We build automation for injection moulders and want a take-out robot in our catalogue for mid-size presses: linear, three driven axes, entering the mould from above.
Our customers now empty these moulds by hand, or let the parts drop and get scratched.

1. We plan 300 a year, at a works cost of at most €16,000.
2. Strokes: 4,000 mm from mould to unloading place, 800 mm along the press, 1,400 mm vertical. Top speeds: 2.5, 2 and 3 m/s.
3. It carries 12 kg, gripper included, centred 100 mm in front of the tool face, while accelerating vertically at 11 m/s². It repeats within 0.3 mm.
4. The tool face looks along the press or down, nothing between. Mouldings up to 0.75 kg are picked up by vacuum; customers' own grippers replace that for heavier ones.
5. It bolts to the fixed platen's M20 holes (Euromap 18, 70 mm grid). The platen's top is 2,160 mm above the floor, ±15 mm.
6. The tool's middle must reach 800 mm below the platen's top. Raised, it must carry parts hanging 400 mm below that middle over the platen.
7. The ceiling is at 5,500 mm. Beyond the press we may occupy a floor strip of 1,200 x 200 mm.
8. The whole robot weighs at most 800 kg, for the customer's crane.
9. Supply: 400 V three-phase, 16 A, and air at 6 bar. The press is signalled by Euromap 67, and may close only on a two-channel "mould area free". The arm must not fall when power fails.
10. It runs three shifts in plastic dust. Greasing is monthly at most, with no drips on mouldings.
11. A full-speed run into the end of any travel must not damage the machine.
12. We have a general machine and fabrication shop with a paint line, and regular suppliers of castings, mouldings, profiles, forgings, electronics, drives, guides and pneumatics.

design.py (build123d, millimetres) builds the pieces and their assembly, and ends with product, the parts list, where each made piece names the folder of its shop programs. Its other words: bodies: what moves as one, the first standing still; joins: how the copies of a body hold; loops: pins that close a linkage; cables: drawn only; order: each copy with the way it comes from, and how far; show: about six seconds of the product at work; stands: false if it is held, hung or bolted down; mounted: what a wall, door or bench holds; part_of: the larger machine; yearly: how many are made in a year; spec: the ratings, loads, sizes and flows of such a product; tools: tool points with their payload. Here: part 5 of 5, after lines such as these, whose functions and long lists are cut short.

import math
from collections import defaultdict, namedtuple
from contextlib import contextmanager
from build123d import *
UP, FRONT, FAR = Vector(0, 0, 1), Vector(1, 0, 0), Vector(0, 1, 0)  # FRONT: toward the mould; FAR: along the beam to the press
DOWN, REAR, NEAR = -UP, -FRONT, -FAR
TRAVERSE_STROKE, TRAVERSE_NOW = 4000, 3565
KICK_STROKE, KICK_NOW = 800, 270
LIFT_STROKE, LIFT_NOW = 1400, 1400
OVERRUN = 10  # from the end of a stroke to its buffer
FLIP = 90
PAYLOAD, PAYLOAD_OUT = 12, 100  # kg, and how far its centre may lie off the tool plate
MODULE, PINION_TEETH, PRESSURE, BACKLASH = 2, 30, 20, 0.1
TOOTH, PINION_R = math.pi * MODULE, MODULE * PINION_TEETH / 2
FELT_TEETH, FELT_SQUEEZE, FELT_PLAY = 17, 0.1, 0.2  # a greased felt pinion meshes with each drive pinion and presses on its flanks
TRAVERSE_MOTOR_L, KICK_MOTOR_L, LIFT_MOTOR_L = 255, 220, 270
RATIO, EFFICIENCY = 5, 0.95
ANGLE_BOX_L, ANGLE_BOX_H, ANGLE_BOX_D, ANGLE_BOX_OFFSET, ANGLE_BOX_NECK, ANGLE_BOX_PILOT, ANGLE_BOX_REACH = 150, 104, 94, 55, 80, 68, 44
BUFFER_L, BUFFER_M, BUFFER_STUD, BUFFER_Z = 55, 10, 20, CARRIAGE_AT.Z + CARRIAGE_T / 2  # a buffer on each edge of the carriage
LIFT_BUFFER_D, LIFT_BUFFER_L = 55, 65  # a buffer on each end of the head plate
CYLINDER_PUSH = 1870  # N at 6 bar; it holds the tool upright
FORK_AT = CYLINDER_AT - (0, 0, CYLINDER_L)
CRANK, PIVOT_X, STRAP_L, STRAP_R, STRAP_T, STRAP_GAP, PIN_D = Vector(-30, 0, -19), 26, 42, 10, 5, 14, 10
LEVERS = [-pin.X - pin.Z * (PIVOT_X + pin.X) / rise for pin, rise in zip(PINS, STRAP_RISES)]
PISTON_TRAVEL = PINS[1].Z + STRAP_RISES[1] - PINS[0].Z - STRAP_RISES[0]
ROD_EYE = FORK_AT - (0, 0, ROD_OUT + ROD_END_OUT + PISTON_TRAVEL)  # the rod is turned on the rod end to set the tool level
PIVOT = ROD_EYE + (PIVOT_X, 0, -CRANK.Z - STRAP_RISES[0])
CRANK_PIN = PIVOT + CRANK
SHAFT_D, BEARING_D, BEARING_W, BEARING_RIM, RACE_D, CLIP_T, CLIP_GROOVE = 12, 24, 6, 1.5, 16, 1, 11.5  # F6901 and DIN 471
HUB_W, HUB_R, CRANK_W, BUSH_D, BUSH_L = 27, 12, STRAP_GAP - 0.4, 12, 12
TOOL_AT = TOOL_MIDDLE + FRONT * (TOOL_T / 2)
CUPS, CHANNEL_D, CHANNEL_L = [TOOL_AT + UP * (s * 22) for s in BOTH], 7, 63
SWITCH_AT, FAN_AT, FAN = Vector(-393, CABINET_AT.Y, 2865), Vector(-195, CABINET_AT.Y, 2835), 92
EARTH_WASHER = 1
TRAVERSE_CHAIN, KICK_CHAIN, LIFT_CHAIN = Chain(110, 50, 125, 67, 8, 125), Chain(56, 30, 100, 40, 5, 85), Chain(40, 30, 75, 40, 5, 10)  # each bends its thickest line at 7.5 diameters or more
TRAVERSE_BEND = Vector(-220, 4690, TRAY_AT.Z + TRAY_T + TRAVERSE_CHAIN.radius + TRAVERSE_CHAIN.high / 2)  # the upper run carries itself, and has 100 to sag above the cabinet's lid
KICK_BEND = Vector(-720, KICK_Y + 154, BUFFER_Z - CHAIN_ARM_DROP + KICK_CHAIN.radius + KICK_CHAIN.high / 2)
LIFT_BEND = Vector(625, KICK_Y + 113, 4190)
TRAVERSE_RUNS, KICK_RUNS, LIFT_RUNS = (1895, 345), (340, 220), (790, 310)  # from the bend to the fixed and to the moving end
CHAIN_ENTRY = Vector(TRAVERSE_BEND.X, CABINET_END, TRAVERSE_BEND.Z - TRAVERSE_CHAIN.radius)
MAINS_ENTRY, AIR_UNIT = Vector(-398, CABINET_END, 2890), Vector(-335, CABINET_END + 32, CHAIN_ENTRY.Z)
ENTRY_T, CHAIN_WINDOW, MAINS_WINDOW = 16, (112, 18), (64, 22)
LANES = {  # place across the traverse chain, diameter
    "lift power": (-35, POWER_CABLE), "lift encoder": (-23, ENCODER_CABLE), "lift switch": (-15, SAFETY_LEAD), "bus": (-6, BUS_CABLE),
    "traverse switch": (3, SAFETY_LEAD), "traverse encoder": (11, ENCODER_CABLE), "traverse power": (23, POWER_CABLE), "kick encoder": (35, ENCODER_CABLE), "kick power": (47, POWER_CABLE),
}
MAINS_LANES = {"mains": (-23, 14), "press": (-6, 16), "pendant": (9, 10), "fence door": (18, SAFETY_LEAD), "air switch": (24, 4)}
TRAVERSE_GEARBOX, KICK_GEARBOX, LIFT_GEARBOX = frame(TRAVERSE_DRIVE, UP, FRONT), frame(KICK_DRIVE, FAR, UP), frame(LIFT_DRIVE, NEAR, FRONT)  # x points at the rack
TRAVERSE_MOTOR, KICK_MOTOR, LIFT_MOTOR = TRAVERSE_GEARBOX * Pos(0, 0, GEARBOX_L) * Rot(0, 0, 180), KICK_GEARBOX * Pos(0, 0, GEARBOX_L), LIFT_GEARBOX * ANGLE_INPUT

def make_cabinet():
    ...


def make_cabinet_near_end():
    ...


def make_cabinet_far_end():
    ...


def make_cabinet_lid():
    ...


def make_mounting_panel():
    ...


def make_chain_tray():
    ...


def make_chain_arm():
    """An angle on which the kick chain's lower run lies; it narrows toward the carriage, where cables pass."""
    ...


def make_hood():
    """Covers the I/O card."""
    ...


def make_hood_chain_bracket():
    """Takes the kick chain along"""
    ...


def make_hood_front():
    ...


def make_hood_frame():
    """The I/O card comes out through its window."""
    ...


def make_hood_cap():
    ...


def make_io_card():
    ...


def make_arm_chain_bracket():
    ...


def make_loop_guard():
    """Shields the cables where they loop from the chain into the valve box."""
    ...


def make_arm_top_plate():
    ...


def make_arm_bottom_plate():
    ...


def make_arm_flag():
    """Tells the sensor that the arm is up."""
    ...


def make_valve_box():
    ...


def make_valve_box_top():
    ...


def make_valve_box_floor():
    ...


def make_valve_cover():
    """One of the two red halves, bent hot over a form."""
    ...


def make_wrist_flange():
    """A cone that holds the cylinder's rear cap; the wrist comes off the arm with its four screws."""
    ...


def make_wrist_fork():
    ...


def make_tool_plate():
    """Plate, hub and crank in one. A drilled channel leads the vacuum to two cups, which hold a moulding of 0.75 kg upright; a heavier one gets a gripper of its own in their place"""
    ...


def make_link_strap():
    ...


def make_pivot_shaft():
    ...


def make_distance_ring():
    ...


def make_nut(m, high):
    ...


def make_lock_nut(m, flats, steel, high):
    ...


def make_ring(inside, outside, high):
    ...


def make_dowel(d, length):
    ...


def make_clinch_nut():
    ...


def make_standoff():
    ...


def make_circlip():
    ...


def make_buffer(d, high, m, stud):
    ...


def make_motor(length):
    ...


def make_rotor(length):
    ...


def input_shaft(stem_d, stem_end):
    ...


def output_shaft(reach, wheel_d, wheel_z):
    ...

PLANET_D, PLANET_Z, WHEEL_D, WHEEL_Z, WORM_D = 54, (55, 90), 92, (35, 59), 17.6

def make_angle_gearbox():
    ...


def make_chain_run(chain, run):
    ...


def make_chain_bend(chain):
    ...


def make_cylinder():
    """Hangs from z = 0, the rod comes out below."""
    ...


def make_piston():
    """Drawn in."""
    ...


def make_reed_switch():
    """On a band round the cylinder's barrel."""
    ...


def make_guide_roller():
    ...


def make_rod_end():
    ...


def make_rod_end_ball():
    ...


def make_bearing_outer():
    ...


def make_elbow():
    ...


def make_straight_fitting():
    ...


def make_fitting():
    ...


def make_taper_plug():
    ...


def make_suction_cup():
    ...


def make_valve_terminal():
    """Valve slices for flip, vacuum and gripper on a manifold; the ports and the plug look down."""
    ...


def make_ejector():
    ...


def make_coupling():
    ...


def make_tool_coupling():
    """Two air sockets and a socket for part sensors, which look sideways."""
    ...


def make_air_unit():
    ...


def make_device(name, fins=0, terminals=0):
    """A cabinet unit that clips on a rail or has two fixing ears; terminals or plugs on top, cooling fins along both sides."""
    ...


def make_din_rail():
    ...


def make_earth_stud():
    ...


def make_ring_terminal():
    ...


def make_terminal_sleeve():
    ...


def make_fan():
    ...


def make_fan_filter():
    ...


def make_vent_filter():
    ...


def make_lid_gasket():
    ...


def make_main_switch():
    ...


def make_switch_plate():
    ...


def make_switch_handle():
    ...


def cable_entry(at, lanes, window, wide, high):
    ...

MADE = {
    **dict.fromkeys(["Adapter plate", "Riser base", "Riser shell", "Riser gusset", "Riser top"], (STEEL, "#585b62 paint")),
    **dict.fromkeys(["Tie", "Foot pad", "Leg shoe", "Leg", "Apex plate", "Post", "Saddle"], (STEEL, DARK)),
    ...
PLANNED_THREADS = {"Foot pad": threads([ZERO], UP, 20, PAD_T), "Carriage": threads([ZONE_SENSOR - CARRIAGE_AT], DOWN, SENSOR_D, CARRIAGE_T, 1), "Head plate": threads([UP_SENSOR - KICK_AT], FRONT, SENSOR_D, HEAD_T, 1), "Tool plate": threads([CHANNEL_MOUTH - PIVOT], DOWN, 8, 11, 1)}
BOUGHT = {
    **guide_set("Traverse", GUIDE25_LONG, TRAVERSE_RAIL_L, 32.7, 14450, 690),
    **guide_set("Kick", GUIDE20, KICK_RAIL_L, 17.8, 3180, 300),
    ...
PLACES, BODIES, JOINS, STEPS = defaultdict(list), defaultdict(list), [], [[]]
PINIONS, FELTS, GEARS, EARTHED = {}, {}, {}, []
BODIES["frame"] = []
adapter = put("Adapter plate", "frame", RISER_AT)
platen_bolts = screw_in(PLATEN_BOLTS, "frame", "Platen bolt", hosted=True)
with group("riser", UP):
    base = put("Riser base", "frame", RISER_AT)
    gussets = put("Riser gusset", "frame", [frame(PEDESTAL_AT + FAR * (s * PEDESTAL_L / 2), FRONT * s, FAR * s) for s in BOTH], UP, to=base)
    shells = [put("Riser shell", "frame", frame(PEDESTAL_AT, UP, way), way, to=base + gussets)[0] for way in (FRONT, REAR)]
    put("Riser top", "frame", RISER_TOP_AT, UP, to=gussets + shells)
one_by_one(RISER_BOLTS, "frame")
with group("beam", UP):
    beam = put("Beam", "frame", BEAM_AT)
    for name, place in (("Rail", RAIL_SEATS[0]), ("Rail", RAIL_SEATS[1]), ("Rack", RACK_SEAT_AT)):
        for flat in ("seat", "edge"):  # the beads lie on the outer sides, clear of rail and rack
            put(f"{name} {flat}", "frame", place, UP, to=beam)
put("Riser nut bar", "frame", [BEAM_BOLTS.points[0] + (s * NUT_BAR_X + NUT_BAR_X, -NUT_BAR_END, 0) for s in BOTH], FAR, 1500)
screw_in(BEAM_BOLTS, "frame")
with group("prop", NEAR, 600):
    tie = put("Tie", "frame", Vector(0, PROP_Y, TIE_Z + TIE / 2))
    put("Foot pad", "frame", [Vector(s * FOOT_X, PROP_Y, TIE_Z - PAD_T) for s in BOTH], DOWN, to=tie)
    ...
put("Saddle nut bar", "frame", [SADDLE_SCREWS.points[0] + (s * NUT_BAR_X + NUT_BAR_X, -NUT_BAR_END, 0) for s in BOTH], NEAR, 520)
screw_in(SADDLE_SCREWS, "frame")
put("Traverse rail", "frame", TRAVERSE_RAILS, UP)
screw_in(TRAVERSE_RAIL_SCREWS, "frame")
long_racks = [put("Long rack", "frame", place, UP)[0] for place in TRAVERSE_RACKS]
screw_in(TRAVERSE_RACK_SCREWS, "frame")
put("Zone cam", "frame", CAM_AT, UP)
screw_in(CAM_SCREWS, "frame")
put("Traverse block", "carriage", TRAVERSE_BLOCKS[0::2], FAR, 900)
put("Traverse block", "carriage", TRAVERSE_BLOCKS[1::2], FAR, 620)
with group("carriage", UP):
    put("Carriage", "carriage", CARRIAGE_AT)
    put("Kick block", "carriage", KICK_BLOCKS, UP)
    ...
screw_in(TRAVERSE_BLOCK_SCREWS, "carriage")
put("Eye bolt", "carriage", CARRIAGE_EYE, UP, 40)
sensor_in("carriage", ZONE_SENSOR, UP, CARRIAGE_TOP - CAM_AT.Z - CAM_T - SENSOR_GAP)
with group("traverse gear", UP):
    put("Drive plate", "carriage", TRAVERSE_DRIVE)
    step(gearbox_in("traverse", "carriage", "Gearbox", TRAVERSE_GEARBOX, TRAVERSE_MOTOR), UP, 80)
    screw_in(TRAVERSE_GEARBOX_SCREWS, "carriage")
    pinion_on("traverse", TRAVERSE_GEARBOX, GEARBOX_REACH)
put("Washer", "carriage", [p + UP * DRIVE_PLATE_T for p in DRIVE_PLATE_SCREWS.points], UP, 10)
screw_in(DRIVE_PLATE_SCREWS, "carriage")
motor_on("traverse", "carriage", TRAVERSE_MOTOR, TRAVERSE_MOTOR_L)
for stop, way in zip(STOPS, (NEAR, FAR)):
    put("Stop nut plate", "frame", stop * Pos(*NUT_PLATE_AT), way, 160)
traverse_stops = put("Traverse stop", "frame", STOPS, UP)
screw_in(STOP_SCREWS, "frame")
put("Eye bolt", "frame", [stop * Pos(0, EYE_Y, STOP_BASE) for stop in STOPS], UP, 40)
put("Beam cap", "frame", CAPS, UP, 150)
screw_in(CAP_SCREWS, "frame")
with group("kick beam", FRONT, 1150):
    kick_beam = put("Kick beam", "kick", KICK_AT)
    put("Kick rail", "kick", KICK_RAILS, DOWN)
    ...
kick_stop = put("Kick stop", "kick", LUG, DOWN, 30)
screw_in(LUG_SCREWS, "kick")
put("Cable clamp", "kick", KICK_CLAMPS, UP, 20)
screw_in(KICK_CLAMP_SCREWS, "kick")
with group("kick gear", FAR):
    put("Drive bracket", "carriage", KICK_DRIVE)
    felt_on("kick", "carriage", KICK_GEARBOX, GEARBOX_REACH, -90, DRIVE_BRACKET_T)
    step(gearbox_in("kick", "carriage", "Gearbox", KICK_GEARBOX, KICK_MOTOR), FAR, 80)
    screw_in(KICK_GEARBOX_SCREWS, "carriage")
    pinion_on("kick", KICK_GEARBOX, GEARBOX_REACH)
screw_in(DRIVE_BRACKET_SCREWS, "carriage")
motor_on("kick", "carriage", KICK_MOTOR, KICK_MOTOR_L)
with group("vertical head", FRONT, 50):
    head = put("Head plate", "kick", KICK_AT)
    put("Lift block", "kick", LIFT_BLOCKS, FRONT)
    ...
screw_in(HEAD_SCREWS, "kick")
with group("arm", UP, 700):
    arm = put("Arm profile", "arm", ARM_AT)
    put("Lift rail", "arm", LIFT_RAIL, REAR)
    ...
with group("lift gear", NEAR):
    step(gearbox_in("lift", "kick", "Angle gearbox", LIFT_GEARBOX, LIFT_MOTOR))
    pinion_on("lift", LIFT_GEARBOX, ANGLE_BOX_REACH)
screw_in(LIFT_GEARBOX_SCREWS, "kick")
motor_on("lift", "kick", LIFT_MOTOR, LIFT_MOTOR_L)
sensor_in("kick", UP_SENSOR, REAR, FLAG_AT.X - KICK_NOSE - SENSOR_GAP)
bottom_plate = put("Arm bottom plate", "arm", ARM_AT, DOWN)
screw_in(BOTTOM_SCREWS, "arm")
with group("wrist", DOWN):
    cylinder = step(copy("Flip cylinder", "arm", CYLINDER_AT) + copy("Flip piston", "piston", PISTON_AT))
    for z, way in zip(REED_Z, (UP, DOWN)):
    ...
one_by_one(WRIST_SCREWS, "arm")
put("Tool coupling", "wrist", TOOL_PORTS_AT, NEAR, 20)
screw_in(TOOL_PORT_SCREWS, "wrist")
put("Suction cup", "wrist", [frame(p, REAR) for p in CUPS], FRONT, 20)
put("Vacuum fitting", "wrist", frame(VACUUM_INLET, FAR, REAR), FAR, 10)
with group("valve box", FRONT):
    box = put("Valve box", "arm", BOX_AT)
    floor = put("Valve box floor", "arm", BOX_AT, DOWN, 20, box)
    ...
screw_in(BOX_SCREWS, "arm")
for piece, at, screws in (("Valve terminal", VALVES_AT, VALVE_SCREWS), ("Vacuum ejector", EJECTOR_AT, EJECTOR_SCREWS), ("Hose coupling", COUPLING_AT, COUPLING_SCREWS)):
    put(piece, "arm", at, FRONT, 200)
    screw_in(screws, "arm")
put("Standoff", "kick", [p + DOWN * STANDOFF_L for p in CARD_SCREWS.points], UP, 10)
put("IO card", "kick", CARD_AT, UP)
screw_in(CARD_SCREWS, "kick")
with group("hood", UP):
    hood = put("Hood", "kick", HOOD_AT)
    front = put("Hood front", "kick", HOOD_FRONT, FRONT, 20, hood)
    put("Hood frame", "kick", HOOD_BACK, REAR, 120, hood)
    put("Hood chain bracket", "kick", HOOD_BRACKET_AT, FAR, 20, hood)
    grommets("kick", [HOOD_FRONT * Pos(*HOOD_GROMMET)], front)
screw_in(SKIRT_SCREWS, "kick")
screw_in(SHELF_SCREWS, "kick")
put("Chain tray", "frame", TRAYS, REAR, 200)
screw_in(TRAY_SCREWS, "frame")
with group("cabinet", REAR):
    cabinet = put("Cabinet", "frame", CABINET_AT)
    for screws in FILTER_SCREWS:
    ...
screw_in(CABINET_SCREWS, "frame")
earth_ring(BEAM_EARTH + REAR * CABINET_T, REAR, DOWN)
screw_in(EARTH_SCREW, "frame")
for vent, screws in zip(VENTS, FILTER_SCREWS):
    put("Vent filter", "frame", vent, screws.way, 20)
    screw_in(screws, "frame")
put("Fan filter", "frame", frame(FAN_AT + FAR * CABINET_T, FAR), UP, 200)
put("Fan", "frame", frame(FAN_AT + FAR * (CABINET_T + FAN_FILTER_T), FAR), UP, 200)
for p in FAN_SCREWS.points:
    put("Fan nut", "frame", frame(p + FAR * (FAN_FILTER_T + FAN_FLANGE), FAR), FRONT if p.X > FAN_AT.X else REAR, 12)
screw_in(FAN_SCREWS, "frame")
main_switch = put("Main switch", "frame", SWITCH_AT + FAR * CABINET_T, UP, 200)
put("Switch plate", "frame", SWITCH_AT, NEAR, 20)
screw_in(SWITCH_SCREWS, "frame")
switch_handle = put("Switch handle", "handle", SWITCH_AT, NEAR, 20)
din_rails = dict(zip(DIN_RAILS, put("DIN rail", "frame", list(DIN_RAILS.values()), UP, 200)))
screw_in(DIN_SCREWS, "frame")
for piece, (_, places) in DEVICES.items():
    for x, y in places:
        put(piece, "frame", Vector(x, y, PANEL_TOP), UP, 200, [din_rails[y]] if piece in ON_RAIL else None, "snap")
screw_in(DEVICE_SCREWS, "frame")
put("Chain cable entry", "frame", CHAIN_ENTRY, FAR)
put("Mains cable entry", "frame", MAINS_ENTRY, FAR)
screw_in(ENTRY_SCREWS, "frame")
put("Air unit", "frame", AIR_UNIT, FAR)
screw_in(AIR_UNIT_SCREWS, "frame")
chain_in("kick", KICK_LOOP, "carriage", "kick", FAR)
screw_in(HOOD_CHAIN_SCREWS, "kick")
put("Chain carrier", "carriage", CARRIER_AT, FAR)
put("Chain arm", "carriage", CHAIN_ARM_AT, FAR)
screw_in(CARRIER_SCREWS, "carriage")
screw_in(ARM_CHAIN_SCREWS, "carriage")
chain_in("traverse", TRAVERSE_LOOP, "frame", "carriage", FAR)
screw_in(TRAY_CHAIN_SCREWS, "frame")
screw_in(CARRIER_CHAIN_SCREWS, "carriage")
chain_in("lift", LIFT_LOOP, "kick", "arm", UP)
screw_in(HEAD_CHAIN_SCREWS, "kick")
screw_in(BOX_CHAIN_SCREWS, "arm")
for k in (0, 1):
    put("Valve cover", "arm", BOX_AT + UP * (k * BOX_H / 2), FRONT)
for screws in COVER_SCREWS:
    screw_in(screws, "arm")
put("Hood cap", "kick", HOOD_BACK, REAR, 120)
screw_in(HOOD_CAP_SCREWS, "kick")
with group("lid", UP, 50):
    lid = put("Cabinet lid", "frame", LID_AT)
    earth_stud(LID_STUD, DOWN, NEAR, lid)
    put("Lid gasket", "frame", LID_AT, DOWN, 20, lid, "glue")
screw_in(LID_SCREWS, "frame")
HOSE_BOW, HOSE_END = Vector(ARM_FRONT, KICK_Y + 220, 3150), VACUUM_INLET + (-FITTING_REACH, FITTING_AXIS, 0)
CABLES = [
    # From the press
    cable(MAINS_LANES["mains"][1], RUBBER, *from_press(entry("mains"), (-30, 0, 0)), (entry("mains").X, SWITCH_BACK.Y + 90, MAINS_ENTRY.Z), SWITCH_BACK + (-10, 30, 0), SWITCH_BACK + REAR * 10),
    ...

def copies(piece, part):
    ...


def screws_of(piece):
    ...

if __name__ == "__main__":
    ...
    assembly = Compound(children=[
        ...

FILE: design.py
        *copies("Arm flag", make_arm_flag()),  # Arm flag
        *copies("Arm top plate", make_arm_top_plate()),  # Arm top plate
        *copies("Lift buffer", make_buffer(LIFT_BUFFER_D, LIFT_BUFFER_L, BUFFER_M, BUFFER_STUD)),  # Lift buffer
        *copies("Angle gearbox", make_angle_gearbox()),  # Angle gearbox
        *copies("Angle gearbox input", input_shaft(WORM_D, -ANGLE_BOX_NECK - 35)),  # Angle gearbox input
        *copies("Angle gearbox output", output_shaft(ANGLE_BOX_REACH, WHEEL_D, WHEEL_Z)),  # Angle gearbox output
        *copies("Lift motor", make_motor(LIFT_MOTOR_L)),  # Lift motor
        *copies("Lift rotor", make_rotor(LIFT_MOTOR_L)),  # Lift rotor
        *copies("Wrist fork", make_wrist_fork()),  # Wrist fork
        *copies("Wrist flange", make_wrist_flange()),  # Wrist flange
        *copies("Stop nut", make_nut(6, 5.2)),  # Stop nut
        *copies("Flip cylinder", make_cylinder()),  # Flip cylinder
        *copies("Flip piston", make_piston()),  # Flip piston
        *copies("Elbow fitting", make_elbow()),  # Elbow fitting
        *copies("Straight fitting", make_straight_fitting()),  # Straight fitting
        *copies("Reed switch", make_reed_switch()),  # Reed switch
        *copies("Arm bottom plate", make_arm_bottom_plate()),  # Arm bottom plate
        *copies("Link strap", make_link_strap()),  # Link strap
        *copies("Dowel 10x24", make_dowel(10, 24)),  # Dowel 10x24
        *copies("Dowel 10x45", make_dowel(10, 45)),  # Dowel 10x45
        *copies("Guide roller", make_guide_roller()),  # Guide roller
        *copies("Rod end", make_rod_end()),  # Rod end
        *copies("Rod end ball", make_rod_end_ball()),  # Rod end ball
        *copies("Crank bush", make_ring(PIN_D + 0.05, BUSH_D + 0.04, BUSH_L)),  # Crank bush
        *copies("Distance ring", make_distance_ring()),  # Distance ring
        *copies("Bearing outer ring", make_bearing_outer()),  # Bearing outer ring
        *copies("Bearing inner ring", make_ring(SHAFT_D, RACE_D, BEARING_W)),  # Bearing inner ring
        *copies("Pivot shaft", make_pivot_shaft()),  # Pivot shaft
        *copies("Circlip", make_circlip()),  # Circlip
        *copies("Tool plate", make_tool_plate()),  # Tool plate
        *copies("Tool coupling", make_tool_coupling()),  # Tool coupling
        *copies("Taper plug", make_taper_plug()),  # Taper plug
        *copies("Suction cup", make_suction_cup()),  # Suction cup
        *copies("Vacuum fitting", make_fitting()),  # Vacuum fitting
        *copies("Valve box", make_valve_box()),  # Valve box
        *copies("Valve box floor", make_valve_box_floor()),  # Valve box floor
        *copies("Valve box top", make_valve_box_top()),  # Valve box top
        *copies("Clinch nut", make_clinch_nut()),  # Clinch nut
        *copies("Arm chain bracket", make_arm_chain_bracket()),  # Arm chain bracket
        *copies("Loop guard", make_loop_guard()),  # Loop guard
        *copies("Valve terminal", make_valve_terminal()),  # Valve terminal
        *copies("Vacuum ejector", make_ejector()),  # Vacuum ejector
        *copies("Hose coupling", make_coupling()),  # Hose coupling
        *copies("Standoff", make_standoff()),  # Standoff
        *copies("IO card", make_io_card()),  # IO card
        *copies("Hood", make_hood()),  # Hood
        *copies("Hood front", make_hood_front()),  # Hood front
        *copies("Hood frame", make_hood_frame()),  # Hood frame
        *copies("Hood chain bracket", make_hood_chain_bracket()),  # Hood chain bracket
        *copies("Chain tray", make_chain_tray()),  # Chain tray
        *copies("Cabinet", make_cabinet()),  # Cabinet
        *copies("Mounting panel", make_mounting_panel()),  # Mounting panel
        *copies("Cabinet near end", make_cabinet_near_end()),  # Cabinet near end
        *copies("Cabinet far end", make_cabinet_far_end()),  # Cabinet far end
        *copies("Earth stud", make_earth_stud()),  # Earth stud
        *copies("Earth washer", make_ring(5.3, 10, EARTH_WASHER)),  # Earth washer
        *copies("Ring terminal", make_ring_terminal()),  # Ring terminal
        *copies("Terminal sleeve", make_terminal_sleeve()),  # Terminal sleeve
        *copies("Earth nut", make_lock_nut(5, 8, 4.7, 6.2)),  # Earth nut
        *copies("Fan", make_fan()),  # Fan
        *copies("Fan filter", make_fan_filter()),  # Fan filter
        *copies("Vent filter", make_vent_filter()),  # Vent filter
        *copies("Fan nut", make_lock_nut(4, 7, 3.2, 5)),  # Fan nut
        *copies("Main switch", make_main_switch()),  # Main switch
        *copies("Switch plate", make_switch_plate()),  # Switch plate
        *copies("Switch handle", make_switch_handle()),  # Switch handle
        *copies("DIN rail", make_din_rail()),  # DIN rail
        *copies("Circuit breaker", make_device("Circuit breaker", terminals=3)),  # Circuit breaker
        *copies("Mains filter", make_device("Mains filter", terminals=4)),  # Mains filter
        *copies("Contactor", make_device("Contactor", terminals=4)),  # Contactor
        *copies("Safety relay", make_device("Safety relay", terminals=2)),  # Safety relay
        *copies("Interlock relay", make_device("Interlock relay", terminals=2)),  # Interlock relay
        *copies("Power supply", make_device("Power supply", fins=14, terminals=7)),  # Power supply
        *copies("Terminal strip", make_device("Terminal strip", terminals=6)),  # Terminal strip
        *copies("Braking resistor", make_device("Braking resistor", fins=14)),  # Braking resistor
        *copies("Controller", make_device("Controller", terminals=12)),  # Controller
        *copies("Servo amplifier", make_device("Servo amplifier", fins=16, terminals=8)),  # Servo amplifier
        *copies("Chain cable entry", cable_entry(CHAIN_ENTRY, LANES, CHAIN_WINDOW, 138, 32)),  # Chain cable entry
        *copies("Mains cable entry", cable_entry(MAINS_ENTRY, MAINS_LANES, MAINS_WINDOW, 70, 58)),  # Mains cable entry
        *copies("Air unit", make_air_unit()),  # Air unit
        *copies("Traverse chain fixed run", make_chain_run(TRAVERSE_CHAIN, TRAVERSE_RUNS[0])),  # Traverse chain fixed run
        *copies("Traverse chain bend", make_chain_bend(TRAVERSE_CHAIN)),  # Traverse chain bend
        *copies("Traverse chain moving run", make_chain_run(TRAVERSE_CHAIN, TRAVERSE_RUNS[1])),  # Traverse chain moving run
        *copies("Kick chain fixed run", make_chain_run(KICK_CHAIN, KICK_RUNS[0])),  # Kick chain fixed run
        *copies("Kick chain bend", make_chain_bend(KICK_CHAIN)),  # Kick chain bend
        *copies("Kick chain moving run", make_chain_run(KICK_CHAIN, KICK_RUNS[1])),  # Kick chain moving run
        *copies("Chain arm", make_chain_arm()),  # Chain arm
        *copies("Lift chain fixed run", make_chain_run(LIFT_CHAIN, LIFT_RUNS[0])),  # Lift chain fixed run
        *copies("Lift chain bend", make_chain_bend(LIFT_CHAIN)),  # Lift chain bend
        *copies("Lift chain moving run", make_chain_run(LIFT_CHAIN, LIFT_RUNS[1])),  # Lift chain moving run
        *copies("Valve cover", make_valve_cover()),  # Valve cover
        *copies("Hood cap", make_hood_cap()),  # Hood cap
        *copies("Cabinet lid", make_cabinet_lid()),  # Cabinet lid
        *copies("Lid gasket", make_lid_gasket()),  # Lid gasket
        *screws_of("Bolt M12x30"),  # Bolt M12x30
        *screws_of("Bolt M12x40"),  # Bolt M12x40
        *screws_of("Bolt M16x40"),  # Bolt M16x40
        *screws_of("Bolt M6x20"),  # Bolt M6x20
        *screws_of("Button screw M4x10"),  # Button screw M4x10
        *screws_of("Button screw M4x12"),  # Button screw M4x12
        *screws_of("Button screw M4x16"),  # Button screw M4x16
        *screws_of("Button screw M4x8"),  # Button screw M4x8
        *screws_of("Button screw M5x12"),  # Button screw M5x12
        *screws_of("Button screw M6x8"),  # Button screw M6x8
        *screws_of("Cap screw M10x110"),  # Cap screw M10x110
        *screws_of("Cap screw M12x30"),  # Cap screw M12x30
        *screws_of("Cap screw M3x6"),  # Cap screw M3x6
        *screws_of("Cap screw M4x12"),  # Cap screw M4x12
        *screws_of("Cap screw M4x16"),  # Cap screw M4x16
        *screws_of("Cap screw M4x20"),  # Cap screw M4x20
        *screws_of("Cap screw M4x25"),  # Cap screw M4x25
        *screws_of("Cap screw M4x30"),  # Cap screw M4x30
        *screws_of("Cap screw M4x6"),  # Cap screw M4x6
        *screws_of("Cap screw M4x8"),  # Cap screw M4x8
        *screws_of("Cap screw M5x12"),  # Cap screw M5x12
        *screws_of("Cap screw M5x16"),  # Cap screw M5x16

        *screws_of("Cap screw M5x20"),  # Cap screw M5x20
        *screws_of("Cap screw M5x25"),  # Cap screw M5x25
        *screws_of("Cap screw M6x110"),  # Cap screw M6x110
        *screws_of("Cap screw M6x20"),  # Cap screw M6x20
        *screws_of("Cap screw M6x25"),  # Cap screw M6x25
        *screws_of("Cap screw M6x30"),  # Cap screw M6x30
        *screws_of("Cap screw M8x35"),  # Cap screw M8x35
        *screws_of("Cap screw M8x40"),  # Cap screw M8x40
        *screws_of("Cap screw M8x80"),  # Cap screw M8x80
        *screws_of("Countersunk screw M5x16"),  # Countersunk screw M5x16
        *screws_of("Platen bolt"),  # Platen bolt
        *screws_of("Set screw M5x8"),  # Set screw M5x8
    ])


# ---------------------------------------------------------------- the product
def stroke(total, now, share=1):
    return [share * (-now - OVERRUN), share * (total - now + OVERRUN)]


def servo_axis(axis, on, moves, way, total, now, gearbox, motor, bend, rack, sense, newton_metres, speed, ends):
    """Joints, couples, stops and the drive of one rack-driven axis."""
    carrier, name = moves if sense < 0 else on, axis.capitalize()
    felt = PLACES["Felt pinion"][list(FELTS).index(axis)]
    force = round(newton_metres * RATIO * EFFICIENCY / PINION_R * 1000)
    return {
        "joints": [
            {"name": axis, "type": "slide", "on": on, "moves": moves, "at": tuple(PLACES[f"{name} block"][0].position), "axis": tuple(way), "range": stroke(total, now)},
            {"name": f"{axis} pinion", "type": "hinge", "on": carrier, "moves": f"{axis} pinion", "at": tuple(gearbox.position), "axis": tuple(gearbox.z_axis.direction)},
            {"name": f"{axis} rotor", "type": "hinge", "on": carrier, "moves": f"{axis} rotor", "at": tuple(motor.position), "axis": tuple(motor.z_axis.direction)},
            {"name": f"{axis} felt", "type": "hinge", "on": carrier, "moves": f"{axis} felt", "at": tuple(felt.position), "axis": tuple(gearbox.z_axis.direction)},
            {"name": f"{axis} chain", "type": "slide", "on": on, "moves": f"{axis} chain", "at": tuple(bend), "axis": tuple(way), "range": stroke(total, now, 0.5)},
        ],
        "couples": [
            {"follows": f"{axis} pinion", "drive": axis, "ratio": sense * math.degrees(1 / PINION_R), "between": [PINIONS[axis], rack]},
            {"follows": f"{axis} rotor", "drive": f"{axis} pinion", "ratio": RATIO, "between": GEARS[axis], "unit": True},
            {"follows": f"{axis} felt", "drive": f"{axis} pinion", "ratio": -PINION_TEETH / FELT_TEETH, "between": [FELTS[axis], PINIONS[axis]]},
            {"follows": f"{axis} chain", "drive": axis, "ratio": 0.5, "cable": True},
        ],
        "stops": [{"joint": axis, "at": at, "between": pair} for at, pair in zip(stroke(total, now), ends)],
        "drives": [{"joint": axis, "by": [f"{name} motor-1", f"{name} rotor-1"], "rated": force, "peak": 3 * force, "speed": speed, "brake": True}],
    }


AXES = [
    servo_axis("traverse", "frame", "carriage", FAR, TRAVERSE_STROKE, TRAVERSE_NOW, TRAVERSE_GEARBOX, TRAVERSE_MOTOR, TRAVERSE_BEND, long_racks[-1], -1, 3.2, 2500, [list(pair) for pair in zip(traverse_stops, traverse_buffers)]),
    servo_axis("kick", "carriage", "kick", FRONT, KICK_STROKE, KICK_NOW, KICK_GEARBOX, KICK_MOTOR, KICK_BEND, kick_rack[0], 1, 2.4, 2000, [list(pair) for pair in zip(head + kick_stop, kick_buffers[::-1])]),
    servo_axis("lift", "kick", "arm", UP, LIFT_STROKE, LIFT_NOW, LIFT_GEARBOX, LIFT_MOTOR, LIFT_BEND, lift_rack[0], 1, 4.8, 3000, [list(pair) for pair in zip(top_plate + bottom_plate, lift_buffers)]),
]
MAIN_SWITCH = {"joints": [{"name": "main switch", "type": "hinge", "on": "frame", "moves": "handle", "at": tuple(SWITCH_AT), "axis": tuple(FAR), "range": [-90, 0], "holds_by": main_switch + switch_handle}]}
WRIST = {
    "joints": [
        {"name": "flip", "type": "hinge", "on": "arm", "moves": "wrist", "at": tuple(PIVOT), "axis": tuple(FAR), "range": [0, FLIP]},
        {"name": "piston", "type": "slide", "on": "arm", "moves": "piston", "at": tuple(FORK_AT), "axis": tuple(UP), "range": [0, round(PISTON_TRAVEL, 2)]},
        {"name": "link", "type": "hinge", "on": "wrist", "moves": "link", "at": tuple(CRANK_PIN), "axis": tuple(FAR)},
    ],
    "stops": [{"joint": "flip", "at": 0, "between": stop_screw + fork}],  # level, the piston rests on its cap
    "drives": [{"joint": "flip", "by": cylinder, "rated": int(CYLINDER_PUSH * LEVERS[1] / 1000), "peak": int(CYLINDER_PUSH * LEVERS[0] / 1000), "speed": 180}],  # 26 N m level and 52 upright, where the payload's weight asks 3.5 and 15.5
}

product = {
    "name": "Linear take-out robot for an injection moulding machine",
    "yearly": 300,
    "part_of": "injection moulding machine",
    "stands": False,
    "mounted": adapter + platen_bolts,
    "pieces": {**{name: {"folder": name.lower().replace(" ", "_"), "material": material, "finish": finish, **({"threads": PLANNED_THREADS[name]} if name in PLANNED_THREADS else {})} for name, (material, finish) in MADE.items()}, **BOUGHT},
    "bodies": dict(BODIES),
    "joins": JOINS,
    **{word: [item for part in (*AXES, WRIST, MAIN_SWITCH) for item in part.get(word, ())] for word in ("joints", "couples", "stops", "drives")},
    "loops": [{"between": ["link", "piston"], "at": tuple(ROD_EYE), "axis": tuple(FAR)}],
    "tools": [{"on": "Tool plate-1", "at": tuple(TOOL_AT), "payload_kg": PAYLOAD}],
    # Rails. 400 V 3-phase 16 A: five-core mains cable, main switch, breaker, filter, two contactors in series, the three amplifiers (6 A, 18 A peak).
    #   DC link, 565 to 800 V: common to the three amplifiers, so all of them brake into amplifier 1's resistor (6.4 kW peak).
    #   24 V 6.5 A (5.4 A drawn): power supply (fed from one phase and neutral, ahead of the contactors), fused terminals, both relays, amplifiers, brakes, controller, fan, and the bus cable to the I/O card.
    #   Switched 24 V, 0.3 A: safety relay, a core of its own in the bus cable, the I/O card's valve outputs.
    #   Air, 6 bar: inlet hose, filter regulator, hose through all three chains to the valve terminal.
    #   Earth: the mains' core to the terminal strip's bar; wires from it to studs of their own in cabinet and lid and to a screw in the beam; the motors by a core of their power cables.
    # Lift, kick and traverse motors (3.5, 1.8 and 2.4 A; three times that at peak): amplifiers 1, 2 and 3, each by an orange screened chain cable 4G1.5 + (2 x 1) and an M23 plug.
    # Brakes (24 V 0.6 A each): their amplifier's brake output, by the pair in the power cable. Encoders: their amplifier, each by a green cable and an M23 plug.
    # Zone and arm-up switches: both channels of each go by its own lead to the interlock relay. Its contacts give the press "mould area free" (Euromap 67) only while one of the two is damped,
    #   with the carriage outside the press or the arm up; a broken lead or a lost supply opens them. The controller only reads the relay.
    # Valves, reed switches, vacuum switch and two tool sensors: valve terminal, grey cable, I/O card, violet bus cable, controller. The gripper valve and the tool sensors end at the tool coupling.
    # Air pressure switch: its lead to the terminal strip, then the controller. Fan: the controller's 24 V output.
    # Stop buttons (pendant, press), the fence door (its lead to the terminal strip) and the resistor's thermal switch: two channels to the safety relay. Stop category 1: the amplifiers brake the axes; 0.6 s later the relay drops both contactors
    #   and, by the blue cables, safe torque off. On a trip or a mains failure the spring brakes stop the axes alone, the traverse within 0.35 m and the kick within 0.2 m.
    #   The relay cuts the valve coils at once: the flip valve centres and its pilot checks lock the cylinder, as they do when the air fails; the bistable valves keep vacuum and gripper on.
    #   The arm is lowered onto its buffer before the lift motor is changed.
    "cables": CABLES,
    "order": STEPS[0],
    "show": [
        {"move": {"lift": -900}, "seconds": 0.7},
        {"move": {"kick": 300}, "seconds": 0.45},
        {"move": {"kick": 100}, "seconds": 0.4},
        {"move": {"lift": 0}, "seconds": 0.7},
        {"move": {"traverse": -2400, "kick": 500, "flip": FLIP}, "seconds": 1.5},
        {"move": {"lift": -LIFT_STROKE}, "seconds": 0.9},
        {"move": {"lift": 0}, "seconds": 0.9},
        {"move": {"traverse": 0, "kick": 0, "flip": 0}, "seconds": 1.5},
    ],
    "spec": {
        "grams": 690000,
        "volts": 400,
        "watts": 3500,
        "loads": [{"on": "Tool plate-1", "newtons": 250, "way": tuple(DOWN), "at": tuple(TOOL_AT + FRONT * PAYLOAD_OUT)}],  # the payload while the arm speeds up at 11 m/s2
        "flows": [{"of": "air", "bar": 1, "in": tuple(CUPS[0] + FRONT * 2), "out": tuple(HOSE_END + FRONT * 5), "bore": 3}],
    },
}
